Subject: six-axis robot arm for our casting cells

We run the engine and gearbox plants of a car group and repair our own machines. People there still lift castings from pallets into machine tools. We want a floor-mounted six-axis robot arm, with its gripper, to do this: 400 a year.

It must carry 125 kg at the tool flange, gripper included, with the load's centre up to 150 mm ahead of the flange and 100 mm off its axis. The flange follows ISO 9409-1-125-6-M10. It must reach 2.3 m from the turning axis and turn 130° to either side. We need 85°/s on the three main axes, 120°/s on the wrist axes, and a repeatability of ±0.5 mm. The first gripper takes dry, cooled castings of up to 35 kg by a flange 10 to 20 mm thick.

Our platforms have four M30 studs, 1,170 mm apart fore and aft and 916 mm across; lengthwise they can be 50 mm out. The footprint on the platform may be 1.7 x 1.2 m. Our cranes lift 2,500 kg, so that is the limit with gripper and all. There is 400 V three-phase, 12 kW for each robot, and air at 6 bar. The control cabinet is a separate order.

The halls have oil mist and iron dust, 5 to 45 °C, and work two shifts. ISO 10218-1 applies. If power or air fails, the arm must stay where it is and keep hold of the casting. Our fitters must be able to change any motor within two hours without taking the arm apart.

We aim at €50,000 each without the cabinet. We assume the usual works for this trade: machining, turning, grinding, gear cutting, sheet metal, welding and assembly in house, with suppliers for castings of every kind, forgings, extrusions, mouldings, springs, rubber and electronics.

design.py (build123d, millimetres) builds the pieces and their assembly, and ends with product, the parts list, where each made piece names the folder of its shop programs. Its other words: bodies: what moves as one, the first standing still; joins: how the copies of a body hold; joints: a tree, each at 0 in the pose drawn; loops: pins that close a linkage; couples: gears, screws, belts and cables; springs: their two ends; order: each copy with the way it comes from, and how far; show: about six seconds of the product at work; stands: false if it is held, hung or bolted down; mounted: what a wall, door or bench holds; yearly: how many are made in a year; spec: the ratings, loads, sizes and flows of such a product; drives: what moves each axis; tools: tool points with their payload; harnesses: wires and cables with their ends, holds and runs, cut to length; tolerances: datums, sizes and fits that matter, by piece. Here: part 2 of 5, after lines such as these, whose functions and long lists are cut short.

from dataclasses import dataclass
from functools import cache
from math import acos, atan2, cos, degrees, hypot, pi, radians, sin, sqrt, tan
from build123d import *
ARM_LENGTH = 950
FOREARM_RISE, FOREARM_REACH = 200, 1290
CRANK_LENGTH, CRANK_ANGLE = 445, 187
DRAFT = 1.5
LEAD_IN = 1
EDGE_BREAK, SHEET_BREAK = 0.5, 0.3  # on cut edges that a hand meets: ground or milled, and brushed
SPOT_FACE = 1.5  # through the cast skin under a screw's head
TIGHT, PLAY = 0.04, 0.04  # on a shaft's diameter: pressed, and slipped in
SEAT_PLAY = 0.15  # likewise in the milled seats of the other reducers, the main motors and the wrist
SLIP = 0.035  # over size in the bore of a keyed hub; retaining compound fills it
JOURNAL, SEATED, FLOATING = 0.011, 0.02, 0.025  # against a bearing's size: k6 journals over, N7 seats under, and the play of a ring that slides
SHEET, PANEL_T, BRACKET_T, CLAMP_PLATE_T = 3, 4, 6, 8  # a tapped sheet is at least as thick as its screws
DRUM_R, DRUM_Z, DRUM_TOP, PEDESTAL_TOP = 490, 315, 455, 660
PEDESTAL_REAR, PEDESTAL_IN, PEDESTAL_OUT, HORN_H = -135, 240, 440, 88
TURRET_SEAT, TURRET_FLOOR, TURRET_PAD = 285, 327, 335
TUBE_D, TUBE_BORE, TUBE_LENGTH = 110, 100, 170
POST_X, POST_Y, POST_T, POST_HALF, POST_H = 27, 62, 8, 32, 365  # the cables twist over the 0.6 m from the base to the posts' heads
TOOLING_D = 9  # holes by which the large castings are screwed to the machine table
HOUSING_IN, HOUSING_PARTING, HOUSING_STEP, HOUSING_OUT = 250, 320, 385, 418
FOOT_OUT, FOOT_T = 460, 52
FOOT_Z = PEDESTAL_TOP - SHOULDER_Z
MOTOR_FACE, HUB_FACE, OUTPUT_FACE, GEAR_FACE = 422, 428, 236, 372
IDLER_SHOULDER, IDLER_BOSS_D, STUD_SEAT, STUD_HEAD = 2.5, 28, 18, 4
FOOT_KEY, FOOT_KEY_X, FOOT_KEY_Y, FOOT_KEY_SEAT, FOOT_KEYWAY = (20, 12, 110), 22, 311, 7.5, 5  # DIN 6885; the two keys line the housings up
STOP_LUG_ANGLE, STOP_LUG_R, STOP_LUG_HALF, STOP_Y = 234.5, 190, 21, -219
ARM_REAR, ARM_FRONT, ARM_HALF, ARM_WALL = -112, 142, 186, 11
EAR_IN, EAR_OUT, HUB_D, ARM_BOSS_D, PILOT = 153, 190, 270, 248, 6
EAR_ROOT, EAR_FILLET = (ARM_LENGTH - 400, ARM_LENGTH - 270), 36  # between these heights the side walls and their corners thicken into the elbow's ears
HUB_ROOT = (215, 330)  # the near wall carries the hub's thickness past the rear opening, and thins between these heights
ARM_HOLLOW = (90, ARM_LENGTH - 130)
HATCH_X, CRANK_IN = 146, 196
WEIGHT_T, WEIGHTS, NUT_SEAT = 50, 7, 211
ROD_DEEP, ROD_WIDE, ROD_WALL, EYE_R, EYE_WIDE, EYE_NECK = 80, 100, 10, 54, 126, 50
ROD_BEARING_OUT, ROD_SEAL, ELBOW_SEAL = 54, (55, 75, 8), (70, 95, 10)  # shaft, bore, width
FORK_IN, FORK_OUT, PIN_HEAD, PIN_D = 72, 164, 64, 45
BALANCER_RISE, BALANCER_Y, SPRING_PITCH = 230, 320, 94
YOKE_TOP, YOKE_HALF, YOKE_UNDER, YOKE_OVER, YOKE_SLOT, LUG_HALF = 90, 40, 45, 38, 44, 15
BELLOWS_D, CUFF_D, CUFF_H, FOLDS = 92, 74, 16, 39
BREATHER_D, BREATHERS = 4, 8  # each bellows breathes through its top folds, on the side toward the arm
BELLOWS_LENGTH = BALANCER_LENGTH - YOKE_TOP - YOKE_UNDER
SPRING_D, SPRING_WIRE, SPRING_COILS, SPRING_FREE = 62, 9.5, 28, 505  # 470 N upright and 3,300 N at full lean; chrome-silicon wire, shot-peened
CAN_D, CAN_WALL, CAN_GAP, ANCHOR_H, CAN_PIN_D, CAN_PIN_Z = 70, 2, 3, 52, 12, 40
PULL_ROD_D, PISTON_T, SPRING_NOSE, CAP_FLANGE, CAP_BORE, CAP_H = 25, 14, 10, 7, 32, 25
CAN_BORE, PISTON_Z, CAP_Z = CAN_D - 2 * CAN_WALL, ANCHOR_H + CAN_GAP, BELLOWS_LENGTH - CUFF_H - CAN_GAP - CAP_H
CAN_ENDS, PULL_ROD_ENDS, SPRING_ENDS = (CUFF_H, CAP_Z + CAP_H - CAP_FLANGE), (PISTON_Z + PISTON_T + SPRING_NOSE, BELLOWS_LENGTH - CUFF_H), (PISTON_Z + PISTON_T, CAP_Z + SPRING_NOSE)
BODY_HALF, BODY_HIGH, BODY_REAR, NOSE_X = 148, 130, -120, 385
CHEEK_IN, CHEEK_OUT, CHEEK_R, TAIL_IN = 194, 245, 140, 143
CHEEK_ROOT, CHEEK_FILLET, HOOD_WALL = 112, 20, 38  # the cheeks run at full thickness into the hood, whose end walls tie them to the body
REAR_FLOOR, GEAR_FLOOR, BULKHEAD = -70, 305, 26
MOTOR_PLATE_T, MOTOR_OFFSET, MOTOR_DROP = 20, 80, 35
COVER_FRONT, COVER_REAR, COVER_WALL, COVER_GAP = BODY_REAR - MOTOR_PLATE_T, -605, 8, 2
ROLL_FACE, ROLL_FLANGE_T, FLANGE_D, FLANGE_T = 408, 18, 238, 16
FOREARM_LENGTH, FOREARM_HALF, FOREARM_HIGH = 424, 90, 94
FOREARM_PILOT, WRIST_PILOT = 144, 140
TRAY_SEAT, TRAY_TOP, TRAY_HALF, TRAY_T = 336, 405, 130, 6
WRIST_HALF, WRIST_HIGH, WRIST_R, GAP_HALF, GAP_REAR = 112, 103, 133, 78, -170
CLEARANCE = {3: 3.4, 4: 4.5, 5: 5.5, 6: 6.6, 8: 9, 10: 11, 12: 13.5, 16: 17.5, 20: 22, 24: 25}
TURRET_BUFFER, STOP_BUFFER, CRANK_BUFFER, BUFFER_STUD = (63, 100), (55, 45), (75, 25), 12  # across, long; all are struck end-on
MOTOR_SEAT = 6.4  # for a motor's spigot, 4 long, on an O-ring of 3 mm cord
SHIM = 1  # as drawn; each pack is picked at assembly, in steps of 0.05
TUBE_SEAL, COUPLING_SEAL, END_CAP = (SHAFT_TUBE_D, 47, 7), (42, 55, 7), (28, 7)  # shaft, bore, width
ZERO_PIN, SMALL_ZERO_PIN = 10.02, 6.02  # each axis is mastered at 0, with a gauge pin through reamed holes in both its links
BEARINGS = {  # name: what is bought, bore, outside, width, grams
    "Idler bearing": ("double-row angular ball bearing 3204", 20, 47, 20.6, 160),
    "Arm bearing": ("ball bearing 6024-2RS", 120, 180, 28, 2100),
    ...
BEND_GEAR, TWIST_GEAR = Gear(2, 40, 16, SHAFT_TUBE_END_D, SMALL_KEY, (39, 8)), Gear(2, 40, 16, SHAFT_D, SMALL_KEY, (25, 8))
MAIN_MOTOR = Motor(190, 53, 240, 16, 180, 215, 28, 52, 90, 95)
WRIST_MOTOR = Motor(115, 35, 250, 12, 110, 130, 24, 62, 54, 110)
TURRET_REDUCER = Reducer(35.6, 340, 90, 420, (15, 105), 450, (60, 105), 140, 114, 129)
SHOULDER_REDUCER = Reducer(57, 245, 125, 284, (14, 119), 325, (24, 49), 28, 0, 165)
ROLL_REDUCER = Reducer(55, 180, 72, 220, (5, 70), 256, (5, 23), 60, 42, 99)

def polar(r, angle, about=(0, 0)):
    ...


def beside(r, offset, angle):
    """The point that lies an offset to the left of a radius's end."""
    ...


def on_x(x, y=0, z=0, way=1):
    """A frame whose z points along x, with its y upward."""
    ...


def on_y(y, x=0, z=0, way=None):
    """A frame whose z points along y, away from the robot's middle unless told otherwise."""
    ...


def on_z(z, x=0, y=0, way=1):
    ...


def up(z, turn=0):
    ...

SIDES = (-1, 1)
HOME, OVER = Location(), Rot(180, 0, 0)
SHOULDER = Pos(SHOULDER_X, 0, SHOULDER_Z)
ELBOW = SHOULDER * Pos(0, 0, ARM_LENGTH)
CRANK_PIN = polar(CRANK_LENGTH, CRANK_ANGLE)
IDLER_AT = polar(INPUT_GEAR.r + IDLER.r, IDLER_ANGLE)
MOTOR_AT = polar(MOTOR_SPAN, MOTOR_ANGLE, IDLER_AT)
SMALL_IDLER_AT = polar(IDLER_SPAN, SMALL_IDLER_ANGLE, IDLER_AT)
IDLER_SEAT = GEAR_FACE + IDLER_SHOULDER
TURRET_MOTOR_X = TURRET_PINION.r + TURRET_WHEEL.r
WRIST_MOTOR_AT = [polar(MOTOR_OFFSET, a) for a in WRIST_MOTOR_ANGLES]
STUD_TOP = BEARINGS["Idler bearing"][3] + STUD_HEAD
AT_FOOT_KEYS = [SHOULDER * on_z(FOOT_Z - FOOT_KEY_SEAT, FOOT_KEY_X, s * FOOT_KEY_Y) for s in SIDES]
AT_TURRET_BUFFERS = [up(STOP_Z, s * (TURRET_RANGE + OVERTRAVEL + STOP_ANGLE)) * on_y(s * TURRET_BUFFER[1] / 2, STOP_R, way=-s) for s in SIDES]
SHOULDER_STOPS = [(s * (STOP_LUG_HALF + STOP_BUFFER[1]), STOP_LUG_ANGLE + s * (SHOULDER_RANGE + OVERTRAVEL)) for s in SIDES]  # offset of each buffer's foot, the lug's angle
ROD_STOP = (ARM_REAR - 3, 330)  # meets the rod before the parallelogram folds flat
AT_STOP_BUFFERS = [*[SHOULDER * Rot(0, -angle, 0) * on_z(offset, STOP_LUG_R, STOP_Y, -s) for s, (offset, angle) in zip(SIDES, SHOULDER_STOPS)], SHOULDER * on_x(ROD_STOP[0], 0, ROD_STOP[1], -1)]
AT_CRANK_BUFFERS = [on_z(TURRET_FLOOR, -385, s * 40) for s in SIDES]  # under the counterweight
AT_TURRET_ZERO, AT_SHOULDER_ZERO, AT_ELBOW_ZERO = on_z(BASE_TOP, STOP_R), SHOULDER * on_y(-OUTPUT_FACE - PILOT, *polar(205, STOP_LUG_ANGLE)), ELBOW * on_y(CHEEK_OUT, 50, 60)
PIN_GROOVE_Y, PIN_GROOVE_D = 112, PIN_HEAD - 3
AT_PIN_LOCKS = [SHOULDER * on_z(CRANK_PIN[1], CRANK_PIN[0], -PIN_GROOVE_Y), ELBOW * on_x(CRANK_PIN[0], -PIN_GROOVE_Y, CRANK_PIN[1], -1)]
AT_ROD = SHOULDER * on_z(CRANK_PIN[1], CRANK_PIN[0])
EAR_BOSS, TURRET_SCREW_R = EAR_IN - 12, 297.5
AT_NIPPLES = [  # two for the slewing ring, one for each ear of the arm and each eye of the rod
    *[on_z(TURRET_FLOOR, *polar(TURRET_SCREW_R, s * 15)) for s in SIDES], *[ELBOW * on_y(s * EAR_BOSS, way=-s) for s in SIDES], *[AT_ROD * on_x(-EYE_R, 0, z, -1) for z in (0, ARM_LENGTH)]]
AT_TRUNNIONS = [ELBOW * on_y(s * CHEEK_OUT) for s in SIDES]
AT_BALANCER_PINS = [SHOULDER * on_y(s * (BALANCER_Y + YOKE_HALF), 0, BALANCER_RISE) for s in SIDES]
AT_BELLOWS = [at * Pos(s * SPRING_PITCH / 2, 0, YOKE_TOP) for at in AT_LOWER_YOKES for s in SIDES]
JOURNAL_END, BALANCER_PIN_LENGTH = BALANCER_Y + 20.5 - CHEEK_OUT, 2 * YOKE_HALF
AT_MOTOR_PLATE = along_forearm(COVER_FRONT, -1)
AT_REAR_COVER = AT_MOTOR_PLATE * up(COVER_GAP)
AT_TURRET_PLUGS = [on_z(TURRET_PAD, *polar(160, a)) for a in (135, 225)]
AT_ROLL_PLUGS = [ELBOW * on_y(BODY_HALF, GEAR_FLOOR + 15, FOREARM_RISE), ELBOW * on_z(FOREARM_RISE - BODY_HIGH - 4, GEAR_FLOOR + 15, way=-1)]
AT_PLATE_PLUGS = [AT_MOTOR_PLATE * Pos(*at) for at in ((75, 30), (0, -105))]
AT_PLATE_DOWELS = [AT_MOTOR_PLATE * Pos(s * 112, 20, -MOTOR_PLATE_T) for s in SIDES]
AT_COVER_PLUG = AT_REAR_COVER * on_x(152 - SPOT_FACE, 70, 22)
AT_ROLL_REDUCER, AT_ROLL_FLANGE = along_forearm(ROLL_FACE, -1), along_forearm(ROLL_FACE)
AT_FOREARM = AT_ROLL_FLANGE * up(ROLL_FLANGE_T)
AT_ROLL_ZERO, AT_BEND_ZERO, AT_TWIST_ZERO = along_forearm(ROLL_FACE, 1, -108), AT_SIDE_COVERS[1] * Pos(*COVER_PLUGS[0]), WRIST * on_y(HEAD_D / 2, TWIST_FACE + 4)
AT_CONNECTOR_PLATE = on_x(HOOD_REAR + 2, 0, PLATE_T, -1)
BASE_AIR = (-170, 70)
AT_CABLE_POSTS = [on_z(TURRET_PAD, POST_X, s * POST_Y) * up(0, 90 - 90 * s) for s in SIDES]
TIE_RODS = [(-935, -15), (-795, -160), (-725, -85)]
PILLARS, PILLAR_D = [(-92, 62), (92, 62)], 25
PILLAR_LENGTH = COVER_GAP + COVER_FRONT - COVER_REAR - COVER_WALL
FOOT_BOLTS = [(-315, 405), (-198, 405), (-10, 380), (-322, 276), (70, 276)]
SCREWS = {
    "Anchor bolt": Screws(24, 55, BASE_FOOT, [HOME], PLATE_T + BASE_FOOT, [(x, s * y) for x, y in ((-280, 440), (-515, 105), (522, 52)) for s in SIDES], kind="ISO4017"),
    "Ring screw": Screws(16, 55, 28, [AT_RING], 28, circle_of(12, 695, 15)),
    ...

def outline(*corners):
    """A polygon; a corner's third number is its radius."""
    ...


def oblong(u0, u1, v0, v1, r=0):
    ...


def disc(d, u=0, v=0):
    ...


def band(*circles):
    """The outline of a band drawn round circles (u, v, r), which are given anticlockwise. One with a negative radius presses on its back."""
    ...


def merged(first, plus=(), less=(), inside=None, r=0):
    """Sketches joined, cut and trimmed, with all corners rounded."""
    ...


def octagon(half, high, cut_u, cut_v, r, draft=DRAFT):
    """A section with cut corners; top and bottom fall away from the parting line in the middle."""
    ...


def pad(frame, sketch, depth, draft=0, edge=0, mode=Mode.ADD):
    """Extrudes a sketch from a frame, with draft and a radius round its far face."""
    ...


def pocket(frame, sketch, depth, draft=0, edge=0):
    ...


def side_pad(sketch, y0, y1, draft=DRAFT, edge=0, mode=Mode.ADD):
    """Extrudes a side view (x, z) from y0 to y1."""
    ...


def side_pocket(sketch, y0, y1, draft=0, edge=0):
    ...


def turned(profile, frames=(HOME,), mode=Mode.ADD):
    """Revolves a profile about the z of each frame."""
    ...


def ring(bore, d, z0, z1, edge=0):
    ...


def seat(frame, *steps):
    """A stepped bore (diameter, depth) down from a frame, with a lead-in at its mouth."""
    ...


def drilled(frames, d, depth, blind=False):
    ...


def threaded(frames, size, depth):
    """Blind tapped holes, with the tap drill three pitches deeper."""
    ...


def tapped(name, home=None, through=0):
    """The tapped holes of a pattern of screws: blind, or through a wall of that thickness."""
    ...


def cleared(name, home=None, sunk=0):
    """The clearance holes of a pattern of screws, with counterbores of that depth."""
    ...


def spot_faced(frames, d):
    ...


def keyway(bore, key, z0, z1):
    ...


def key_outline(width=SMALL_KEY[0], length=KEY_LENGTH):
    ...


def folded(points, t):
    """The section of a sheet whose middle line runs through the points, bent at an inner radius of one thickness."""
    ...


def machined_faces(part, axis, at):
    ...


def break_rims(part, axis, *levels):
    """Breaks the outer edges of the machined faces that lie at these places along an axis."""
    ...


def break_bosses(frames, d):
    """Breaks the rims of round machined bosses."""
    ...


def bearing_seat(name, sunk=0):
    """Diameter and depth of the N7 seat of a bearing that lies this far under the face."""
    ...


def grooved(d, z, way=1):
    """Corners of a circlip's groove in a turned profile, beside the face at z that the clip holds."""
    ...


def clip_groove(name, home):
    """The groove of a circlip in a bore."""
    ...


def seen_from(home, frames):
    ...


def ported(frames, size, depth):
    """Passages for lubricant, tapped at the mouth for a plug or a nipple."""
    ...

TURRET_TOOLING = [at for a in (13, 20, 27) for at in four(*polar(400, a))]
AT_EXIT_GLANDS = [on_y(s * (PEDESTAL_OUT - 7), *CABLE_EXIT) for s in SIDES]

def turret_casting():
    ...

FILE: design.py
def make_turret():
    with BuildPart() as part:
        add(turret_casting())
        seat(on_z(TURRET_PAD), (TUBE_D + 0.15, 22))
        seat(on_z(TURRET_PAD, TURRET_MOTOR_X), (MAIN_MOTOR.spigot + SEAT_PLAY, MOTOR_SEAT), (62, 22))
        drilled(AT_TURRET_PLUGS, 10, TURRET_PAD - DRUM_Z)
        ported(AT_NIPPLES[:2], 6, TURRET_FLOOR - TURRET_SEAT)
        threaded(AT_TURRET_BUFFERS + AT_CRANK_BUFFERS, BUFFER_STUD, BUFFER_STUD + 3)
        drilled([AT_TURRET_ZERO * up(40)], ZERO_PIN, 40)
        for at in AT_FOOT_KEYS:
            pocket(at, key_outline(FOOT_KEY[0], FOOT_KEY[2]), FOOT_KEY_SEAT)
        drilled([up(z, a) * on_x(DRUM_R) for z, a in ((604, 9), (560, 4))], 14, 30)
        tapped("Earth screw", HOME)
        cleared("Turret screw", HOME)
        cleared("Turret case screw", HOME)
        tapped("Main motor screw", HOME, TURRET_PAD - DRUM_Z)
        tapped("Cable post screw", HOME, TURRET_PAD - DRUM_Z)
        tapped("Foot screw", HOME, 26)
        drilled(AT_EXIT_GLANDS, 24, 14)
        drilled([on_z(TURRET_FLOOR, *at) for at in TURRET_TOOLING], TOOLING_D, 16)
    return part.part


CABLE_TUBE = [(TUBE_BORE, 0, 2), (TUBE_D, 0, 1), (TUBE_D, TUBE_LENGTH), (TUBE_D + 8, TUBE_LENGTH), (TUBE_D + 8, TUBE_LENGTH + 4, 0.5), (TUBE_BORE, TUBE_LENGTH + 4, 2),
              (TUBE_BORE, TUBE_LENGTH / 2 + 6), (TUBE_BORE - 2, TUBE_LENGTH / 2 + 2), (TUBE_BORE - 2, TUBE_LENGTH / 2 - 2), (TUBE_BORE, TUBE_LENGTH / 2 - 6)]


def make_cable_tube():
    with BuildPart() as part:
        turned(CABLE_TUBE)
    return part.part


def make_cable_post():
    with BuildPart() as part:
        pad(on_x(-POST_HALF), folded([(POST_T / 2, POST_H), (POST_T / 2, POST_T / 2), (60, POST_T / 2)], POST_T), 2 * POST_HALF)
        cleared("Cable post screw")
        tapped("Cable clamp screw", AT_CABLE_POSTS[0], POST_T)
    return part.part


def make_turret_shim():  # it is peeled to the gap that is measured with the turret on its slewing ring
    with BuildPart() as part:
        turned(ring(382, TURRET_REDUCER.flange, TURRET_REDUCER.case[1], TURRET_REDUCER.case[1] + SHIM))
        cleared("Turret case screw")
    return part.part


AT_RATING_PLATE = on_y(-PEDESTAL_OUT, 85, DRUM_Z) * Rot(-DRAFT, 0, 0) * Pos(0, 192)
AT_NAME_PLATE = AT_FOREARM * on_x(-FOREARM_HALF, 0, 210, -1) * up(0, 90)
RATING_PLATE, NAME_PLATE = (220, 95), (285, 60)


def make_label(width, height):
    with BuildPart() as part:
        pad(HOME, oblong(-width / 2, width / 2, -height / 2, height / 2, 3), 1)
    return part.part


def flank(module, teeth, r):
    """Half the angle that an involute tooth fills at radius r, with its share of the backlash."""
    involute = lambda a: tan(a) - a
    base = module * teeth / 2 * cos(radians(20))
    return degrees((pi / 2 - 0.05) / teeth + involute(radians(20)) - involute(acos(min(1, base / r))))


def gear_blank(gear):
    tip, d = 2 * (gear.r + gear.module), gear.bore - SEATED
    if gear.key:
        return ring(gear.bore + SLIP, tip, 0, gear.width, 0.5)
    # An idler holds its bearing between a shoulder and a circlip
    return [(d, IDLER_SHOULDER), (40, IDLER_SHOULDER), (40, 0), (tip, 0, 0.5), (tip, gear.width, 0.5), (d, gear.width, 0.5), *grooved(d, IDLER_SHOULDER + BEARINGS["Idler bearing"][3])[::-1]]


def make_gear(gear):
    root, tip = gear.r - 1.25 * gear.module, gear.r + gear.module + 0.2
    start = max(root, gear.r * cos(radians(20)))
    edge = lambda r, s: polar(r, s * (180 / gear.teeth - flank(gear.module, gear.teeth, r)))
    with BuildSketch() as gap:
        with BuildLine():
            for s in SIDES:
                ThreePointArc(edge(start, s), edge((start + tip) / 2, s), edge(tip, s))
                if start > root:
                    Line(edge(root, s), edge(start, s))
            Line(edge(root, -1), edge(root, 1))
            Polyline(edge(tip, -1), (tip + 1, 0), edge(tip, 1))
        make_face()
    with BuildPart() as part:
        turned(gear_blank(gear))
        with BuildSketch():
            with PolarLocations(0, gear.teeth, 180 / gear.teeth):
                add(gap.sketch)
        extrude(amount=gear.width, mode=Mode.SUBTRACT)
        if gear.hub:
            turned(ring(gear.bore + SLIP, gear.hub[0], gear.width - 1, gear.width + gear.hub[1]))
        if gear.key:
            keyway(gear.bore, gear.key, 0, 3 * gear.width)
    return part.part


# ================================================================ shoulder
HOUSING_TOOLING = [(-325, -205), (-235, -205), (-150, -215), (30, -205)]
RELIEFS = [  # cored from the inner side: outline, from y, to y
    ([(-420, -118, 12), (-290, -140, 12), (-255, -168, 12), (-74, -168, 5), (-74, -156, 5), (-135, -116, 60), (-185, -60, 60), (-185, 30, 12), (-235, 55, 12), (-245, 83, 8), (-420, 64, 12)], HOUSING_IN, 360),
    ([(-250, 25, 6), (-172, 25, 6), (-150, 85, 60), (-108, 132, 6), (-250, 80, 6)], 285, 360),
    ([(104, -282, 8), (146, -274, 8), (146, -182, 8), (104, -182, 8)], HOUSING_IN, 360),
    ([(104, -200, 8), (146, -200, 8), (146, -90, 6), (104, -140, 8)], 285, 360),
    ([(-132, -176, 6), (-106, -176, 6), (-106, -160), (-132, -160)], HOUSING_IN, 360)]
OIL_PLUGS = [(-48, 128), (50, -125)]


def gear_room(grow=0):
    return merged(band((0, 0, 101 + grow), (*IDLER_AT, 101 + grow)), [band((*at, r + grow), (*MOTOR_AT, 86 + grow)) for at, r in ((IDLER_AT, 70), (SMALL_IDLER_AT, 44))])


def abutment(offset, angle, grow=0):
    way = offset / abs(offset)
    return outline(*[(*beside(STOP_LUG_R + r, offset + way * t, angle), 3) for r, t in ((-30 - grow, -grow), (30 + grow, -grow), (22 + grow, 34 + grow), (-44 - grow, 44 + grow))])


@cache
def shoulder_housing_casting(stops):
    """The near housing. Its far twin is its mirror image, without the abutments of the arm's stops."""
    crown = [(170, 52, 20), (108, 146, 40), (35, 182, 60), (-52, 174, 60), (-244, 98), (-436, 78, 20), (-436, -128, 20)]
    body = outline(*crown, (-368, -160), (-350, FOOT_Z - 4), (122, FOOT_Z - 4), (165, FOOT_Z + 20), (170, -160))
    face = outline((117, 11), (166, 44), (101, 138, 40), (33, 175, 60), (-50, 167, 60), (-244, 93), (-432, 74, 18), (-432, -124, 18), (-255, -140), (-200, -178, 40),
                   (-110, -178, 30), (-55, -143), (-20, -170, 8), (83, -172, 8), (134, -139, 8), (112, -62))
    foot_top = FOOT_Z + FOOT_T
    with BuildPart() as part:
        side_pad(body, -HOUSING_PARTING, -HOUSING_IN)
        side_pad(body, -HOUSING_PARTING, -HOUSING_STEP)
        # Pockets between the ribs, from both sides
        for window in (outline((-345, foot_top, 6), (-268, foot_top, 6), (-308, -158, 6), (-350, -158, 6)), outline((-246, foot_top, 6), (-108, foot_top, 6), (-108, -182, 6), (-275, -182, 6)),
                       oblong(-66, 92, foot_top, -182, 6)):
            side_pocket(window, -HOUSING_STEP, -HOUSING_PARTING - 8, DRAFT)
            side_pocket(window, -HOUSING_IN, -HOUSING_PARTING + 8, DRAFT)
        for stop in SHOULDER_STOPS * stops:
            side_pad(abutment(*stop), -HOUSING_IN - 34, -EAR_OUT, 0)
        for corners, start, stop in RELIEFS:
            side_pocket(outline(*corners), -start, -stop)
        side_pad(face, -HOUSING_STEP, -HOUSING_OUT, 3)
        # The front follows the drum, under a drip hood
        pocket(on_z(FOOT_Z), outline((172, -HOUSING_PARTING - 2), (146, -HOUSING_STEP - 1), (172, -HOUSING_STEP - 1)), 250)
        for y in (-HOUSING_STEP + 20, -HOUSING_IN - 30):
            side_pad(outline((100, 138), (166, 36), (196, 42, 4), (112, 152)), -HOUSING_PARTING, y)
        side_pad(oblong(-348, 92, FOOT_Z - 6, foot_top), -HOUSING_STEP + 1, -FOOT_OUT)
        side_pad(oblong(-107, -67, foot_top - 10, -160, 6), -HOUSING_STEP, -HOUSING_OUT - 3, 3)
        side_pocket(oblong(-400, 200, FOOT_Z - 20, FOOT_Z), -HOUSING_IN, -FOOT_OUT)
        pocket(on_z(FOOT_Z), merged(oblong(-280, 0, -355, -275), [oblong(-170, -38, -425, -275)], r=10), FOOT_T - 18)
        for x, y in FOOT_BOLTS:
            side_pocket(oblong(x - 21, x + 21, FOOT_Z + 24, foot_top + 14, 8.5), *((-FOOT_OUT, -y + 15) if y > HOUSING_PARTING else (-HOUSING_IN, -y - 15)))
        # Bosses of the hub cap, the idlers and the motor, and the balancer's lug
        side_pad(disc(196), -HOUSING_OUT, -HUB_FACE, 15)
        side_pad(disc(138, *IDLER_AT), -HOUSING_OUT, -MOTOR_FACE, 5)
        pad(on_y(-HOUSING_OUT, *MOTOR_AT), oblong(-95, 95, -95, 95, 14), MOTOR_FACE - HOUSING_OUT, 5)
        side_pad(disc(56, *SMALL_IDLER_AT), -GEAR_FACE + 8, -HOUSING_PARTING - 8, 10)
        for s in SIDES:
            side_pad(band((0, BALANCER_RISE, 36), (-45, 160, 8), (45, 160, 8)), -BALANCER_Y, -BALANCER_Y + s * LUG_HALF)
        # The rooms of the reducer and the gears
        side_pocket(disc(SHOULDER_REDUCER.body + 4), -HOUSING_PARTING, -GEAR_FACE + 4)
        side_pocket(gear_room(), -GEAR_FACE + 4, -GEAR_FACE - 33)
        for at in (IDLER_AT, SMALL_IDLER_AT):
            side_pad(disc(IDLER_BOSS_D + 1, *at), -GEAR_FACE + 4, -IDLER_SEAT, 5)
    return part.part


def shoulder_housing(stops):
    with BuildPart() as part:
        add(shoulder_housing_casting(stops))
        # The foot's edges are broken where it overhangs the pedestal
        chamfer(part.faces().sort_by(Axis.Z)[0].outer_wire().edges().filter_by_position(Axis.Y, -FOOT_OUT - 1, -HOUSING_STEP + 2), EDGE_BREAK)
        chamfer(machined_faces(part, Axis.Y, -MOTOR_FACE).sort_by(Axis.X)[0].outer_wire().edges(), EDGE_BREAK)
        break_bosses([on_y(-MOTOR_FACE, *IDLER_AT)], 137)
        flange_seat = OUTPUT_FACE + SHOULDER_REDUCER.flange_at[1] - HOUSING_IN
        seat(on_y(-HOUSING_IN, way=1), (SHOULDER_REDUCER.flange + 4, flange_seat), (SHOULDER_REDUCER.body + SEAT_PLAY, HOUSING_PARTING - HOUSING_IN))
        seat(on_y(-HUB_FACE), (100 + PLAY, 25))
        seat(on_y(-MOTOR_FACE, *IDLER_AT), (70, 20))
        seat(on_y(-MOTOR_FACE, *MOTOR_AT), (MAIN_MOTOR.spigot + SEAT_PLAY, MOTOR_SEAT), (168, 20))
        seat(on_y(-IDLER_SEAT, *SMALL_IDLER_AT), (BEARINGS["Idler bearing"][1], STUD_SEAT))
        side_pocket(oblong(FOOT_KEY_X - (FOOT_KEY[0] + PLAY) / 2, FOOT_KEY_X + (FOOT_KEY[0] + PLAY) / 2, FOOT_Z, FOOT_Z + FOOT_KEYWAY), -HOUSING_IN, -FOOT_OUT)
        seat(on_y(-BALANCER_Y + LUG_HALF, 0, BALANCER_RISE, 1), (36, 2 * LUG_HALF))
        cleared("Foot screw", SHOULDER)
        for name in ("Shoulder case screw", "Hub cap screw", "Idler axle screw", "Idler stud screw", "Main motor screw"):
            tapped(name, SHOULDER)
        if stops:
            threaded(seen_from(SHOULDER, AT_STOP_BUFFERS[:2]), BUFFER_STUD, BUFFER_STUD + 3)
            drilled(seen_from(SHOULDER, [AT_SHOULDER_ZERO * up(180)]), ZERO_PIN, 70)
        # Holes for a lifting eye and a pry bar, and for a switch's bracket
        drilled([on_x(170, -295, -245), on_y(-FOOT_OUT, -90, FOOT_Z + 17)], 14, 36)
        threaded([on_y(-HOUSING_OUT, *at) for at in ((30, -152), (60, -146))], 6, 10)
        drilled([on_y(-HOUSING_OUT, *at) for at in OIL_PLUGS], 8.5, 52)
        drilled([on_y(-HOUSING_OUT, *at) for at in OIL_PLUGS], 10, 14)
        drilled([on_y(-HOUSING_PARTING - 8, *at) for at in HOUSING_TOOLING], TOOLING_D, 16)
    return part.part


def make_near_shoulder_housing():
    return shoulder_housing(True)


def make_far_shoulder_housing():
    with BuildPart() as part:
        add(shoulder_housing(False))
        mirror(about=Plane.XZ, mode=Mode.REPLACE)
    return part.part


def sealed_spigot(d, length):
    """A spigot under z = 0 with the groove for an O-ring of 3 mm cord."""
    d -= PLAY
    return [(d, -length, 1), (d, -9), (d - 4.8, -9), (d - 4.8, -5), (d, -5), (d, 0)]


HUB_CAP_T, AXLE_D = 13, BEARINGS["Idler bearing"][1] - FLOATING
HUB_CAP = [(0, -14), *sealed_spigot(100, 14), (150, 0, 0.5), (150, 11, 3), (106, 11), (106, HUB_CAP_T, 1), (0, HUB_CAP_T)]
# The axle slides into its bearing, and leaves it 0.3 between its shoulder and the housing's boss
AXLE_END, AXLE_SHOULDER = IDLER_SEAT + 1 - MOTOR_FACE, IDLER_SEAT + BEARINGS["Idler bearing"][3] + 0.3 - MOTOR_FACE
IDLER_AXLE = [(0, AXLE_END), (AXLE_D, AXLE_END, 2), (AXLE_D, AXLE_SHOULDER), (IDLER_BOSS_D, AXLE_SHOULDER), (IDLER_BOSS_D, -16), *sealed_spigot(70, 16),
              (136, 0, 0.5), (136, 10, 1), (92, 10), (92, 42, 4), (0, 42)]
IDLER_STUD = [(0, 1 - STUD_SEAT), (AXLE_D, 1 - STUD_SEAT, 1), (AXLE_D, STUD_TOP - STUD_HEAD), (IDLER_BOSS_D - 1, STUD_TOP - STUD_HEAD), (IDLER_BOSS_D - 1, STUD_TOP, 0.5), (0, STUD_TOP)]


def make_hub_cap():
    with BuildPart() as part:
        turned(HUB_CAP)
        cleared("Hub cap screw", sunk=7)
        drilled([up(HUB_CAP_T)], 10, HUB_CAP_T + 14)
        threaded([Pos(-16, 12, HUB_CAP_T)], 6, 10)  # for the puller
    return part.part


def make_idler_axle():
    with BuildPart() as part:
        turned(IDLER_AXLE)
        cleared("Idler axle screw")
    return part.part


def make_idler_stud():
    with BuildPart() as part:
        turned(IDLER_STUD)
        cleared("Idler stud screw")
    return part.part


# ================================================================ arm, crank and rod
ARM_TOOLING = [(0, 300), (-60, ARM_LENGTH - 60), (60, ARM_LENGTH - 60)]


@cache
def arm_casting():
    top_r, inner_rear, inner_front = -ARM_REAR, ARM_REAR + ARM_WALL + 3, ARM_FRONT - ARM_WALL - 3
    side = merged(band((0, 0, top_r), (ARM_FRONT - 60, 0, 60), (ARM_FRONT - 60, ARM_LENGTH - 130, 60), (0, ARM_LENGTH, top_r)), [disc(300)])
    thin, thick = (ARM_HALF - ARM_WALL, 14), (EAR_IN, EAR_FILLET)  # a side wall's inner face, and the radius of its corners
    throat, hollow, mouth = (outline((inner_rear, -near, near_r), (inner_front, -near, near_r), (inner_front, *far), (inner_rear, *far))
                             for (near, near_r), far in ((thick, thin), (thin, thin), (thick, thick)))
    with BuildPart() as part:
        for s in SIDES:
            side_pad(side, 0, s * ARM_HALF, edge=22)
            side_pad(disc(130, 0, ARM_LENGTH), s * ARM_HALF, s * EAR_OUT, 5)
            # The seats of the two buffers, and the ledge over the hatch
            side_pad(oblong(ROD_STOP[0], ARM_REAR + 5, ROD_STOP[1] - 30, ROD_STOP[1] + 30), 0, s * 30, 0)
            side_pad(outline((130, 545), polar(34, -68, (166, 636)), polar(34, 112, (166, 636)), (130, 672)), 0, s * 48, 0)
            side_pad(outline((130, 368), (154, 368), (154, 376), (130, 420)), 0, s * 160)
        pad(on_x(130), oblong(-150, 150, 118, 364, 10), HATCH_X - 130)
        side_pad(disc(HUB_D + 4), -ARM_HALF + 20, -OUTPUT_FACE - PILOT)
        side_pad(outline(*[(*beside(r, s * STOP_LUG_HALF, STOP_LUG_ANGLE), 6) for s in SIDES for r in (100, STOP_LUG_R + 25)[::s]]), -ARM_HALF + 4, -OUTPUT_FACE - PILOT)
        side_pad(disc(ARM_BOSS_D), ARM_HALF, EAR_OUT, 5)
        # The hollow, the forks at both ends and the hatch
        for section, low, high in ((throat, ARM_HOLLOW[0], HUB_ROOT[0]), (hollow, HUB_ROOT[1], EAR_ROOT[0]), (mouth, EAR_ROOT[1], ARM_HOLLOW[1])):
            pocket(on_z(low), section, high - low)
        for heights, sections in ((HUB_ROOT, (throat, hollow)), (EAR_ROOT, (hollow, mouth))):
            loft([on_z(z) * section for z, section in zip(heights, sections)], mode=Mode.SUBTRACT)
        side_pad(disc(ARM_BOSS_D), EAR_IN, ARM_HALF - ARM_WALL, 0)  # the far bearing's seat is walled all round
        pocket(on_x(0), oblong(-EAR_IN, EAR_IN, -200, 118, 20), 200)
        pocket(on_x(-200), oblong(-EAR_IN, EAR_IN, -200, 205, 20), 200)
        pocket(on_x(0), oblong(-EAR_IN, EAR_IN, ARM_LENGTH - 160, ARM_LENGTH + 200, 20), 200)
        pocket(on_x(-200), oblong(-EAR_IN, EAR_IN, ARM_LENGTH - 260, ARM_LENGTH + 200, 20), 200)
        pocket(on_x(110, 0, 262), oblong(-112, 112, -68, 68, 20), 50)
        side_pocket(disc(246), -EAR_IN, -OUTPUT_FACE + SCREWS["Hub screw"].grip, DRAFT)
        # Bosses that close the elbow's bearing seats
        for s in SIDES:
            side_pad(disc(116, 0, ARM_LENGTH), s * EAR_IN, s * EAR_BOSS, 20)
    return part.part


def make_arm():
    with BuildPart() as part:
        add(arm_casting())
        seat(on_y(-OUTPUT_FACE - PILOT), (SHOULDER_REDUCER.output + SEAT_PLAY + PLAY, PILOT))
        seat(on_y(EAR_OUT), bearing_seat("Arm bearing"), (168, EAR_OUT - EAR_IN))
        for s in SIDES:
            seat(on_y(s * EAR_OUT, 0, ARM_LENGTH), bearing_seat("Elbow bearing", ELBOW_SEAL[2]), (86, EAR_OUT - EAR_IN + 2))
        drilled(seen_from(SHOULDER, AT_NIPPLES[2:4]), 6, 10)
        drilled(seen_from(SHOULDER, [AT_SHOULDER_ZERO]), ZERO_PIN, 20, True)
        drilled(seen_from(SHOULDER, [AT_ELBOW_ZERO]), ZERO_PIN, CHEEK_OUT - EAR_IN)
        # The key reaches the hub's screws through the far ear
        drilled([on_y(EAR_OUT, *at) for at in SCREWS["Hub screw"].spots], 19, EAR_OUT - EAR_IN)
        cleared("Hub screw", SHOULDER)
        tapped("Elbow buffer screw", SHOULDER)
        drilled(seen_from(SHOULDER, AT_STOP_BUFFERS[2:]), BUFFER_STUD, 20)
        for name in ("Hatch screw", "Guard screw", "Cable clamp screw"):
            tapped(name, SHOULDER, 22)
        drilled([on_y(s * 250, *at) for at in ARM_TOOLING for s in SIDES], TOOLING_D, 100)
    return part.part


def make_arm_hatch():
    with BuildPart() as part:
        pad(HOME, oblong(-148, 148, -98, 98, 10), SHEET)
        cleared("Hatch screw")
    return part.part


def make_cable_guard():
    with BuildPart() as part:
        pad(on_x(-140), folded([(16, SHEET / 2), (-25, SHEET / 2), (-145, 24)], SHEET), 280)
        cleared("Guard screw")
    return part.part


def make_elbow_buffer():
    with BuildPart() as part:
        pad(HOME, oblong(-29, 29, -44, 44, 5), 48, 2, 4)
        pocket(HOME, oblong(-14, 14, -8, 8, 4), 32, 2)
        turned([(0, 0), (12, 0), (12, 26), (21, 26), (21, 48), (0, 48)], [Pos(*at) for at in SCREWS["Elbow buffer screw"].spots], Mode.SUBTRACT)
    return part.part


def make_buffer_sleeve():
    with BuildPart() as part:
        turned([(8.4, 0), (12, 0, 0.5), (12, 26), (20, 26), (20, 28), (8.4, 28)])
    return part.part


CRANK_JOURNAL = BEARINGS["Arm bearing"][1] - 0.1  # retaining compound beds the bearing on it where the two reducers put it
CRANK_TOOLING = [(-200, 30), (-640, -100), (-860, -60)]
FORK_POCKET = [(-522, -97, 26), (-572, -115, 25)]
RIB_ROOT, RIB_TIP = beside(-10, 186, CRANK_ANGLE), beside(430, 46, CRANK_ANGLE)


@cache
def crank_casting():
    lever = merged(band((0, 0, HUB_D / 2 + 1), (*CRANK_PIN, 92), (*RIB_ROOT, 20)),
                   [outline((-440, 36), (-690, 36), (-960, 108, 20), (-985, 0, 20), (-805, -205, 20), (-620, -176), (-440, -145))])
    fork = band((*CRANK_PIN, 72), (-600, -82, 18), (-600, -150, 18))
    with BuildPart() as part:
        side_pad(lever, CRANK_IN, OUTPUT_FACE - 8)
        side_pad(disc(HUB_D), OUTPUT_FACE - 8, OUTPUT_FACE + PILOT)
        side_pad(fork, CRANK_IN, -FORK_OUT)
        # The rod pulls beside the lever's plane: a deep rib and a wedge take that moment past the hub, under the arm's ear
        side_pad(band((*RIB_ROOT, 18), (*RIB_TIP, 18)), CRANK_IN, 100)
        side_pad(band((*beside(165, 75, CRANK_ANGLE), 18), (*beside(330, -25, CRANK_ANGLE), 18), (*CRANK_PIN, 40), (*beside(120, 140, CRANK_ANGLE), 16)), CRANK_IN, 160, 4)
        side_pocket(outline((-535, -200), (-300, -200), (-300, 100), (-640, 100), (-640, -20), (-535, -80, 20)), -FORK_IN, FORK_IN)
        for y0, y1 in ((-FORK_OUT, -FORK_IN - 14), (OUTPUT_FACE, FORK_IN + 14)):
            side_pocket(band(*FORK_POCKET), y0, y1)
        side_pocket(disc(2 * FORK_POCKET[1][2] - 2, *FORK_POCKET[1][:2]), -FORK_OUT, OUTPUT_FACE)
        turned([(0, 0), (134, 0), (134, 6), (CRANK_JOURNAL, 6), (CRANK_JOURNAL, 34, LEAD_IN), (0, 34)], [on_y(CRANK_IN, way=-1)])
        side_pocket(disc(88), CRANK_IN - 34, CRANK_IN - 1, 5)
    return part.part


def make_crank():
    with BuildPart() as part:
        add(crank_casting())
        seat(on_y(OUTPUT_FACE + PILOT), (SHOULDER_REDUCER.output + SEAT_PLAY + PLAY, PILOT))
        seat(on_y(-FORK_OUT, *CRANK_PIN), (PIN_HEAD, FORK_OUT - FORK_IN))
        seat(on_y(OUTPUT_FACE - 8, *CRANK_PIN), (104, OUTPUT_FACE - 8 - FORK_OUT + 20), (PIN_HEAD, OUTPUT_FACE - 8 - FORK_IN))
        cleared("Hub screw", SHOULDER, 17)
        drilled([SHOULDER.inverse() * AT_PIN_LOCKS[0] * up(80)], 12, 80)
        for at in TIE_RODS:
            seat(on_y(OUTPUT_FACE - 8, *at), (48, OUTPUT_FACE - 8 - NUT_SEAT), (CLEARANCE[20], 40))
        drilled([on_y(OUTPUT_FACE, *at) for at in CRANK_TOOLING], TOOLING_D, 40)
    return part.part


def make_counterweight_plate(hole=CLEARANCE[20], edge=SHEET_BREAK):
    with BuildPart() as part:
        with BuildSketch():
            add(outline((-790, -243, 15), (-670, -190, 15), (-670, -60, 15), (-970, 110, 25), (-1045, 72, 25), (-1040, -98, 25)))
            with Locations(*TIE_RODS):
                Circle(hole / 2, mode=Mode.SUBTRACT)
        extrude(amount=WEIGHT_T)
        if edge:
            chamfer([e for f in part.faces().filter_by(Axis.Z) for e in f.outer_wire().edges()], edge)
    return part.part


def make_counterweight_end_plate():
    with BuildPart() as part:
        add(make_counterweight_plate(20, 0))
        chamfer(part.faces().sort_by(Axis.Z)[-1].outer_wire().edges(), EDGE_BREAK)
    return part.part


ROD_WINDOWS = (160, ARM_LENGTH / 2, ARM_LENGTH - 160)  # in its back, for the core's prints


def rod_hollow(grow=0):
    u, v = ROD_DEEP / 2 - ROD_WALL - 1 + grow, ROD_WIDE / 2 - ROD_WALL + grow
    return oblong(-u, u, -v, v, 6)


@cache
def rod_casting():
    with BuildPart() as part:
        for s in SIDES:
            side_pad(oblong(-ROD_DEEP / 2, ROD_DEEP / 2, 0, ARM_LENGTH), 0, s * ROD_WIDE / 2, edge=8)
            for z in (0, ARM_LENGTH):
                side_pad(disc(2 * EYE_R, 0, z), 0, s * EYE_WIDE / 2)
        pocket(on_z(EYE_NECK), rod_hollow(), ARM_LENGTH - 2 * EYE_NECK)
        for z in ROD_WINDOWS:
            pocket(on_x(0, 0, z, -1), oblong(-20, 20, -45, 45, 18), ROD_DEEP)
    return part.part


def make_link_rod():
    with BuildPart() as part:
        add(rod_casting())
        break_bosses([on_y(s * EYE_WIDE / 2, 0, z) for s in SIDES for z in (0, ARM_LENGTH)], 2 * EYE_R - 3)
        for s in SIDES:
            for z in (0, ARM_LENGTH):
                seat(on_y(s * EYE_WIDE / 2, 0, z), bearing_seat("Rod bearing", EYE_WIDE / 2 - ROD_BEARING_OUT), (67, EYE_WIDE / 2))
        ported(seen_from(AT_ROD, AT_NIPPLES[4:]), 6, 24)
    return part.part


SLEEVE_END = FORK_OUT - 18
ROD_PIN = [(0, -SLEEVE_END - 14), (PIN_D, -SLEEVE_END - 14, 1.5), (PIN_D, -SLEEVE_END + 2), (PIN_D - 2.4, -SLEEVE_END + 2), (PIN_D - 2.4, -SLEEVE_END + 6), (PIN_D + JOURNAL, -SLEEVE_END + 6),
           (PIN_D + JOURNAL, ROD_BEARING_OUT), (ROD_SEAL[0], ROD_BEARING_OUT, 1), (ROD_SEAL[0], FORK_IN - 2), (PIN_HEAD + TIGHT, FORK_IN - 2, 1),
           (PIN_HEAD + TIGHT, PIN_GROOVE_Y - 7), (PIN_GROOVE_D, PIN_GROOVE_Y - 7), (PIN_GROOVE_D, PIN_GROOVE_Y + 7), (PIN_HEAD + TIGHT, PIN_GROOVE_Y + 7),
           (PIN_HEAD + TIGHT, FORK_OUT + 2, 2), (0, FORK_OUT + 2)]
PIN_SLEEVE = [(PIN_D + PLAY, ROD_BEARING_OUT, 0.5), (ROD_SEAL[0], ROD_BEARING_OUT, 1), (ROD_SEAL[0], FORK_IN - 2), (PIN_HEAD - PLAY, FORK_IN - 2, 1),
              (PIN_HEAD - PLAY, SLEEVE_END, 1), (PIN_D + PLAY, SLEEVE_END, 0.5)]


def make_rod_pin():
    with BuildPart() as part:
        turned(ROD_PIN)
        threaded([up(FORK_OUT + 2)], 16, 24)  # for the puller
    return part.part


def make_pin_sleeve():
    with BuildPart() as part:
        turned(PIN_SLEEVE)
    return part.part


EAR_DEPTH, YOKE_FACE = EAR_OUT - ELBOW_SEAL[2] - CHEEK_OUT, BALANCER_Y - YOKE_HALF - 0.5 - CHEEK_OUT
# The trunnion slides into its cone, which already lies behind the seal; its screws and shim then clamp the cone and preload the pair with 5 kN
TRUNNION_JOURNAL = BEARINGS["Elbow bearing"][1] - FLOATING

ELBOW_TRUNNION = [(0, EAR_DEPTH - 24), (TRUNNION_JOURNAL, EAR_DEPTH - 24, 1), (TRUNNION_JOURNAL, EAR_DEPTH + SHIM), (ELBOW_SEAL[0], EAR_DEPTH + SHIM, 1), (ELBOW_SEAL[0], CHEEK_IN - CHEEK_OUT),
                  (80 - PLAY, CHEEK_IN - CHEEK_OUT, 1), (80 - PLAY, 0), (128, 0, 0.5), (128, 10, 1),
                  (46, 10), (46, YOKE_FACE), (30 - PLAY, YOKE_FACE), (30 - PLAY, JOURNAL_END, 1), (0, JOURNAL_END)]


def make_elbow_trunnion():
    with BuildPart() as part:
        turned(ELBOW_TRUNNION)
        cleared("Trunnion screw")
        tapped("End screw", AT_TRUNNIONS[0])
    return part.part


# ================================================================ balancers
@cache
def lower_yoke_casting():
    half = [(38, -45, 43), (55, 58, 12), (86, 74), (86, YOKE_TOP + 2)]
    with BuildPart() as part:
        for s in SIDES:
            side_pad(outline(*half, *[(-c[0], *c[1:]) for c in half[::-1]]), 0, s * YOKE_HALF)
        pocket(on_z(YOKE_TOP), disc(200), 5)
        pocket(on_z(-50), oblong(-90, 90, -LUG_HALF - 1, LUG_HALF + 1), 50 + YOKE_SLOT)
    return part.part


def make_lower_yoke():
    with BuildPart() as part:
        add(lower_yoke_casting())
        seat(on_y(-YOKE_HALF), (30, 2 * YOKE_HALF))
        threaded([on_z(YOKE_TOP, s * SPRING_PITCH / 2) for s in SIDES], 16, 22)
    return part.part


@cache
def upper_yoke_casting():
    with BuildPart() as part:
        turned(ring(0, 54, -YOKE_UNDER, YOKE_OVER), [Pos(*at) for at in SCREWS["Tension bolt"].spots])
        for y in (-20, YOKE_HALF):
            side_pad(oblong(-29, 29, -30, 30, 10), 0, y)
    return part.part


def make_upper_yoke():
    with BuildPart() as part:
        add(upper_yoke_casting())
        seat(on_y(YOKE_HALF), (36, YOKE_HALF + 20))
        cleared("Tension bolt")
    return part.part


# Anchor and collar each have a groove for the bead of a bellows' cuff
CUFF_BEAD = [(CUFF_D, 5), (CUFF_D - 6, 5), (CUFF_D - 6, 11), (CUFF_D, 11)]
CUFF_SEAT = [(CUFF_D, 0, 0.5), *CUFF_BEAD, (CUFF_D, CUFF_H, 0.5)]
CAN_SPIGOT, NOSE_D, CAN_PIN_SEAT = CAN_BORE - 0.3, SPRING_D - 2 * SPRING_WIRE - 1, CAN_PIN_D - SEATED
SPRING_ANCHOR = [(0, 0), *CUFF_SEAT, (CAN_SPIGOT, CUFF_H), (CAN_SPIGOT, ANCHOR_H, 1), (0, ANCHOR_H)]
BELLOWS_COLLAR = [(CLEARANCE[16], 0), *CUFF_SEAT, (CLEARANCE[16], CUFF_H)]
PISTON = [(20, PISTON_Z), (CAN_BORE - 1, PISTON_Z, 1.5), (CAN_BORE - 1, SPRING_ENDS[0], 1), (NOSE_D, SPRING_ENDS[0]), (NOSE_D, PULL_ROD_ENDS[0], 2), (CLEARANCE[12], PULL_ROD_ENDS[0]),
          (CLEARANCE[12], SCREWS["Piston screw"].z), (20, SCREWS["Piston screw"].z)]
CAN_CAP = [(CAP_BORE, 0), (NOSE_D, 0, 2), (NOSE_D, SPRING_NOSE), (CAN_SPIGOT, SPRING_NOSE, 1), (CAN_SPIGOT, CAP_H - CAP_FLANGE), (CAN_D, CAP_H - CAP_FLANGE), (CAN_D, CAP_H, 2), (CAP_BORE, CAP_H, 1)]
AT_CAN_PIN = on_y(CAN_D / 2, 0, CAN_PIN_Z)


def make_spring_anchor():
    with BuildPart() as part:
        turned(SPRING_ANCHOR)
        threaded([OVER], 16, 21)
        drilled([AT_CAN_PIN], CAN_PIN_SEAT, CAN_D)
    return part.part


def make_spring_can():
    with BuildPart() as part:
        turned(ring(CAN_BORE, CAN_D, *CAN_ENDS))
        drilled([AT_CAN_PIN], CAN_PIN_D + 0.2, CAN_D)
    return part.part


def make_can_cap():
    with BuildPart() as part:
        turned(CAN_CAP)
    return part.part


def make_pull_rod():
    with BuildPart() as part:
        turned(ring(0, PULL_ROD_D, *PULL_ROD_ENDS))
        for name in ("Piston screw", "Tension bolt"):
            tapped(name, AT_BELLOWS[0])
    return part.part


def make_spring_piston():
    with BuildPart() as part:
        turned(PISTON)
    return part.part


def make_bellows_collar():
    with BuildPart() as part:
        turned(BELLOWS_COLLAR)
    return part.part


def make_sleeve(bore, d, length, edge=0):
    with BuildPart() as part:
        turned(ring(bore, d, 0, length, edge))
    return part.part


BALANCER_PIN = [(0, -BALANCER_PIN_LENGTH), (30 - PLAY, -BALANCER_PIN_LENGTH, 1), (30 - PLAY, 0), (44, 0), (44, 6, 1.5), (0, 6)]


def make_balancer_pin():
    with BuildPart() as part:
        turned(BALANCER_PIN)
        tapped("End screw", AT_BALANCER_PINS[0])
    return part.part


def make_bellows():
    pitch, crest = (BELLOWS_LENGTH - 2 * CUFF_H) / FOLDS, (0.4, 0.75)
    fold = [(CUFF_D + 3, 0.15), *[(BELLOWS_D, f) for f in crest], (CUFF_D + 3, 1)]
    skin = [(CUFF_D + 3, 0), *[(d, CUFF_H + (k + f) * pitch) for k in range(FOLDS) for d, f in fold], (CUFF_D + 3, BELLOWS_LENGTH)]
    with BuildPart() as part:
        turned(skin + [(d - 3, z) for d, z in skin[::-1]])
        turned([*CUFF_BEAD, (CUFF_D + 7, 13), (CUFF_D + 7, 3)], [HOME, up(BELLOWS_LENGTH) * OVER])
        drilled([on_y(BELLOWS_D / 2, 0, CUFF_H + (k + sum(crest) / 2) * pitch) for k in range(FOLDS - BREATHERS, FOLDS)], BREATHER_D, 3)
    return part.part


# ================================================================ elbow housing and forearm
ELBOW_TOOLING, NOSE_TOOLING = [(-55, -75), (55, -75), (-330, 40)], [(s * 117, TRAY_SEAT - 10) for s in SIDES]
TRAY_FEET = [(60, 80, 14), (340, TRAY_HALF, 40)]  # x, half width, height
REAR_ROOM = [(64, -114, 5), (70, -98, 5), (111, -92, 8), (111, 6, 5), (86, 18, 8), (86, 44, 8), (106, 54, 5), (106, 90, 8), (68, 98, 5), (60, 117, 5)]
PAD_OUTLINE = [(122, -100, 8), (122, 95, 8), (88, 128, 8), (-88, 128, 8), (-122, 95, 8), (-122, -100, 8), (-96, -126, 8), (96, -126, 8)]
ROLL_BEARING_SUNK, DOWEL_SEAT, DOWEL_HOLE = 6, 7.98, 8.03


def hood(levels, wall=0):
    """The hood over the arm's ears, with its sloping shoulders, through sections (height, half width)."""
    with BuildPart() as part:
        for z, half in levels:
            with BuildSketch(Plane.XY.offset(z)):
                add(outline((156 - wall, 0), (150 - wall, half, 72 - wall), (wall - 113, half, 44 - wall), (wall - 119, 0), (wall - 113, -half, 44 - wall), (150 - wall, -half, 72 - wall)))
        loft(ruled=True)
    return part.part


HOOD_HOLLOW = [(72, CHEEK_IN), (210, CHEEK_IN), (272, BODY_HALF - 10)]


@cache
def elbow_housing_casting():
    axis = lambda x, way=1: on_x(x, 0, FOREARM_RISE, way)
    tail = band((*CRANK_PIN, 58), (-110, 100, 10), (-110, 222, 10), (-335, 165, 22))
    with BuildPart() as cheeks:
        for s in SIDES:
            side_pad(band((10, 0, CHEEK_R + 3), (175, 330, 10), (-155, 330, 10)), 0, s * CHEEK_OUT)
    with BuildPart() as part:
        add(hood([(-CHEEK_R - 5, CHEEK_OUT - 3), (185, CHEEK_OUT - 3), (308, BODY_HALF - 22)]))
        add(cheeks.part, mode=Mode.INTERSECT)
        add(hood(HOOD_HOLLOW, HOOD_WALL), mode=Mode.SUBTRACT)
        for s in SIDES:
            side_pad(disc(136), s * (CHEEK_OUT - 6), s * CHEEK_OUT, 5)
        pocket(on_x(-200), oblong(-CHEEK_IN, CHEEK_IN, -200, CHEEK_ROOT, CHEEK_FILLET), 400)
        # Body, nose and tail
        pad(axis(BODY_REAR + 5), octagon(BODY_HALF, BODY_HIGH, 52, 40, 10), NOSE_X - BODY_REAR - 20)
        turned([(0, -15), (259, -15), (258, 0), (0, 0)], [axis(NOSE_X)])
        pad(axis(BODY_REAR), outline(*PAD_OUTLINE), 10)
        for s in SIDES:
            side_pad(tail, s * TAIL_IN, s * (FORK_OUT - 2), edge=5)
            side_pad(band((-225, 70, 30), (-95, 135, 30), (-95, 195, 30), (-225, 165, 30)), s * (FORK_OUT - 2), s * (FORK_OUT + 18), 45)
            side_pad(band((-95, 135, 30), (-95, 195, 30)), s * TAIL_IN, s * (FORK_OUT - 2), 0)  # through this root the pad's riser feeds the rear bulkhead
            side_pad(disc(104, *CRANK_PIN), s * FORK_IN, s * FORK_OUT)
        for x, half, high in TRAY_FEET:
            pad(on_z(TRAY_SEAT - high), oblong(x - 20, x + 20, -half, half, 10), high)
        pad(on_z(FOREARM_RISE - BODY_HIGH - 2), oblong(-105, -65, -36, 36, 5), 10)
        pad(ELBOW.inverse() * AT_ROLL_PLUGS[1] * up(-8), disc(30), 8, 10)
        # The room of the motors' gears and the hollow between the bulkheads
        pocket(axis(BODY_REAR), outline(*REAR_ROOM, *[(-u, v, r) for u, v, r in REAR_ROOM[::-1]]), REAR_FLOOR - BODY_REAR)
        pocket(axis(REAR_FLOOR + BULKHEAD), octagon(BODY_HALF - 12, BODY_HIGH - 16, 46, 34, 10, 0), GEAR_FLOOR - REAR_FLOOR - 2 * BULKHEAD)
        pocket(on_z(50), oblong(-35, 110, -70, 70, 25), 50)
    return part.part


def make_elbow_housing():
    axis = lambda x, way=1, rise=0: on_x(x, 0, FOREARM_RISE + rise, way)
    with BuildPart() as part:
        add(elbow_housing_casting())
        break_bosses([on_y(s * CHEEK_OUT) for s in SIDES], 135)
        break_rims(part, Axis.X, NOSE_X)
        for s in SIDES:
            seat(on_y(s * CHEEK_OUT), (80, CHEEK_OUT - CHEEK_IN))
        seat(on_y(-FORK_OUT, *CRANK_PIN), (PIN_HEAD, FORK_OUT - FORK_IN))
        seat(on_y(FORK_OUT, *CRANK_PIN), (80, FORK_OUT - SLEEVE_END + 2), (PIN_HEAD, FORK_OUT - FORK_IN))
        seat(axis(NOSE_X), (ROLL_REDUCER.body + SEAT_PLAY, NOSE_X - GEAR_FLOOR))
        seat(axis(GEAR_FLOOR), TUBE_SEAL[1:], (40, BULKHEAD))
        seat(axis(GEAR_FLOOR, 1, MOTOR_OFFSET), bearing_seat("Roll shaft bearing", ROLL_BEARING_SUNK), (36, 18.5), (28, BULKHEAD))
        clip_groove("Roll bearing circlip", ELBOW)
        seat(axis(REAR_FLOOR, -1), (BEARINGS["Tube rear bearing"][2] + FLOATING, 15), (TUBE_SEAL[1], 15 + TUBE_SEAL[2]), (40, BULKHEAD))
        seat(axis(REAR_FLOOR, -1, MOTOR_OFFSET), COUPLING_SEAL[1:], (48, BULKHEAD))
        drilled([ELBOW.inverse() * AT_PIN_LOCKS[1] * up(60)], 12, 60)
        drilled(seen_from(ELBOW, AT_PLATE_DOWELS), DOWEL_SEAT, 14, True)
        ported(seen_from(ELBOW, AT_ROLL_PLUGS), 10, 50)
        drilled(seen_from(ELBOW, [AT_ELBOW_ZERO]), ZERO_PIN, CHEEK_OUT - CHEEK_IN)
        threaded([on_y(s * (FORK_OUT + 18), -163, 110) for s in SIDES], 8, 14)  # for a cable clip
        for name in ("Trunnion screw", "Motor plate screw", "Roll case screw", "Cable clamp screw", "Tray screw"):
            tapped(name, ELBOW)
        drilled([on_y(s * 250, *at) for at in ELBOW_TOOLING for s in SIDES], TOOLING_D, 110)
        drilled([on_x(NOSE_X, *at) for at in NOSE_TOOLING], TOOLING_D, 70)
    return part.part


COVER_SECTION = [(140, -160), (140, 112, 18), (100, 153, 18), (-100, 153, 18), (-140, 112, 18), (-140, -160)]


def make_motor_plate():
    with BuildPart() as part:
        pad(up(-MOTOR_PLATE_T), outline((140, -126, 10), *COVER_SECTION[1:-1], (-140, -126, 10)), MOTOR_PLATE_T)
        # The two lower motors go in with their gears on
        for at, opening in zip(WRIST_MOTOR_AT, (72, 88, 88)):
            seat(Pos(*at), (WRIST_MOTOR.spigot, 5), (opening, MOTOR_PLATE_T))
        seat(up(-MOTOR_PLATE_T) * OVER, (TWIST_GEAR.hub[0] + 2, 13))
        drilled(seen_from(AT_MOTOR_PLATE * up(-MOTOR_PLATE_T), AT_PLATE_DOWELS), DOWEL_HOLE, MOTOR_PLATE_T)
        drilled(seen_from(AT_MOTOR_PLATE, AT_PLATE_PLUGS), 10, MOTOR_PLATE_T)
        cleared("Motor plate screw", sunk=9)
        cleared("Pillar screw", sunk=9)
        tapped("Wrist motor screw", AT_MOTOR_PLATE, MOTOR_PLATE_T)
    return part.part


def make_cover_pillar():
    with BuildPart() as part:
        turned(ring(0, PILLAR_D, 0, PILLAR_LENGTH))
        threaded([up(PILLAR_LENGTH), OVER], 8, 18)
    return part.part


COVER_SOCKETS = [(88, 15), (55, 80)]
COVER_VENT = [(10, 172, 13), (20, 112, 5)]
AIR_INLET = on_y(146, 60, 290)
AT_COVER_SOCKETS = [AT_REAR_COVER * Pos(*at, COVER_FRONT - COVER_REAR) for at in COVER_SOCKETS]
AT_AIR_ELBOWS = [AT_REAR_COVER * AIR_INLET * up(0, 90), AT_CONNECTOR_PLATE * Pos(*BASE_AIR) * up(-2, 180)]


def cover_form(inset):
    """The rear cover as a solid, this much under its skin. Its roof slopes down at the back."""
    length = COVER_FRONT - COVER_REAR
    rim = 0.6 * inset  # the walls thicken toward the back
    half = [(140 - rim, -200 - 5 * inset), (140 - rim, 112 - 0.4 * rim, 18), (100 - 0.4 * rim, 153 - rim, 18)]
    with BuildPart() as part:
        pad(HOME, outline(*half, *[(-c[0], *c[1:]) for c in half[::-1]]), length - inset, 1.1 + inset / 24, 5)
        pocket(on_x(-150, -1.1 * inset), outline((152, length - 90), (116, length + 1), (170, length + 1)), 300)
    return part.part


@cache
def rear_cover_casting():
    length = COVER_FRONT - COVER_REAR
    with BuildPart() as part:
        add(cover_form(0))
        add(cover_form(COVER_WALL), mode=Mode.SUBTRACT)
        pocket(on_x(-150), outline((-126, 0), (-160, 130), (-160, length + 1), (-260, length + 1), (-260, 0)), 300)
        pocket(on_x(-150), band(*COVER_VENT), 300)
        pad(AT_REAR_COVER.inverse() * AT_COVER_PLUG * up(SPOT_FACE - 16), outline((-21, -22), (21, -22), (19, 19, 17), (-19, 19, 17)), 16)
    return part.part


def make_rear_cover():
    with BuildPart() as part:
        add(rear_cover_casting())
        cleared("Rear cover screw")
        spot_faced(SCREWS["Rear cover screw"].within() + seen_from(AT_REAR_COVER, [AT_COVER_PLUG]), 18)
        drilled([Pos(*at, COVER_FRONT - COVER_REAR) for at in COVER_SOCKETS], 16, COVER_WALL)
        drilled([AIR_INLET * up(5)], 16, 15)
        drilled(seen_from(AT_REAR_COVER, [AT_COVER_PLUG]), 10, 20)
    return part.part


HUB_SEAL_Z = ROLL_FLANGE_T + 4 - TUBE_SEAL[2]
ROLL_FLANGE = [(40, 0, 1), (ROLL_REDUCER.output + PLAY, 0), (ROLL_REDUCER.output + PLAY, -3, 0.5), (FLANGE_D - 2, -3, 1), (FLANGE_D - 2, ROLL_FLANGE_T, 1),
               (FOREARM_PILOT - PLAY, ROLL_FLANGE_T), (FOREARM_PILOT - PLAY, ROLL_FLANGE_T + 4, 1), (TUBE_SEAL[1], ROLL_FLANGE_T + 4, 1), (TUBE_SEAL[1], HUB_SEAL_Z), (40, HUB_SEAL_Z)]


def make_roll_flange():
    with BuildPart() as part:
        turned(ROLL_FLANGE)
        cleared("Roll flange screw", sunk=11)
        tapped("Forearm screw", AT_ROLL_FLANGE, ROLL_FLANGE_T + 3)
        drilled(seen_from(AT_ROLL_FLANGE, [AT_ROLL_ZERO * up(ROLL_FLANGE_T)]), SMALL_ZERO_PIN, ROLL_FLANGE_T + 3)
    return part.part


@cache
def forearm_casting():
    with BuildPart() as part:
        pad(HOME, octagon(FOREARM_HALF, FOREARM_HIGH, 40, 35, 8), FOREARM_LENGTH)
        turned(ring(0, FLANGE_D, 0, FLANGE_T))
        pad(up(FOREARM_LENGTH - FLANGE_T), octagon(WRIST_HALF, WRIST_HIGH + 2, 34, 32, 20), FLANGE_T)
        turned([(0, FOREARM_LENGTH), (WRIST_PILOT - SEAT_PLAY, FOREARM_LENGTH), (WRIST_PILOT - SEAT_PLAY, FOREARM_LENGTH + 5, LEAD_IN), (0, FOREARM_LENGTH + 5)])
        pocket(up(FLANGE_T + 4), octagon(FOREARM_HALF - 11, FOREARM_HIGH - 12, 33, 29, 8, 0), FOREARM_LENGTH - 2 * FLANGE_T - 8)
        pocket(HOME, disc(116), FOREARM_LENGTH + 5)
    return part.part
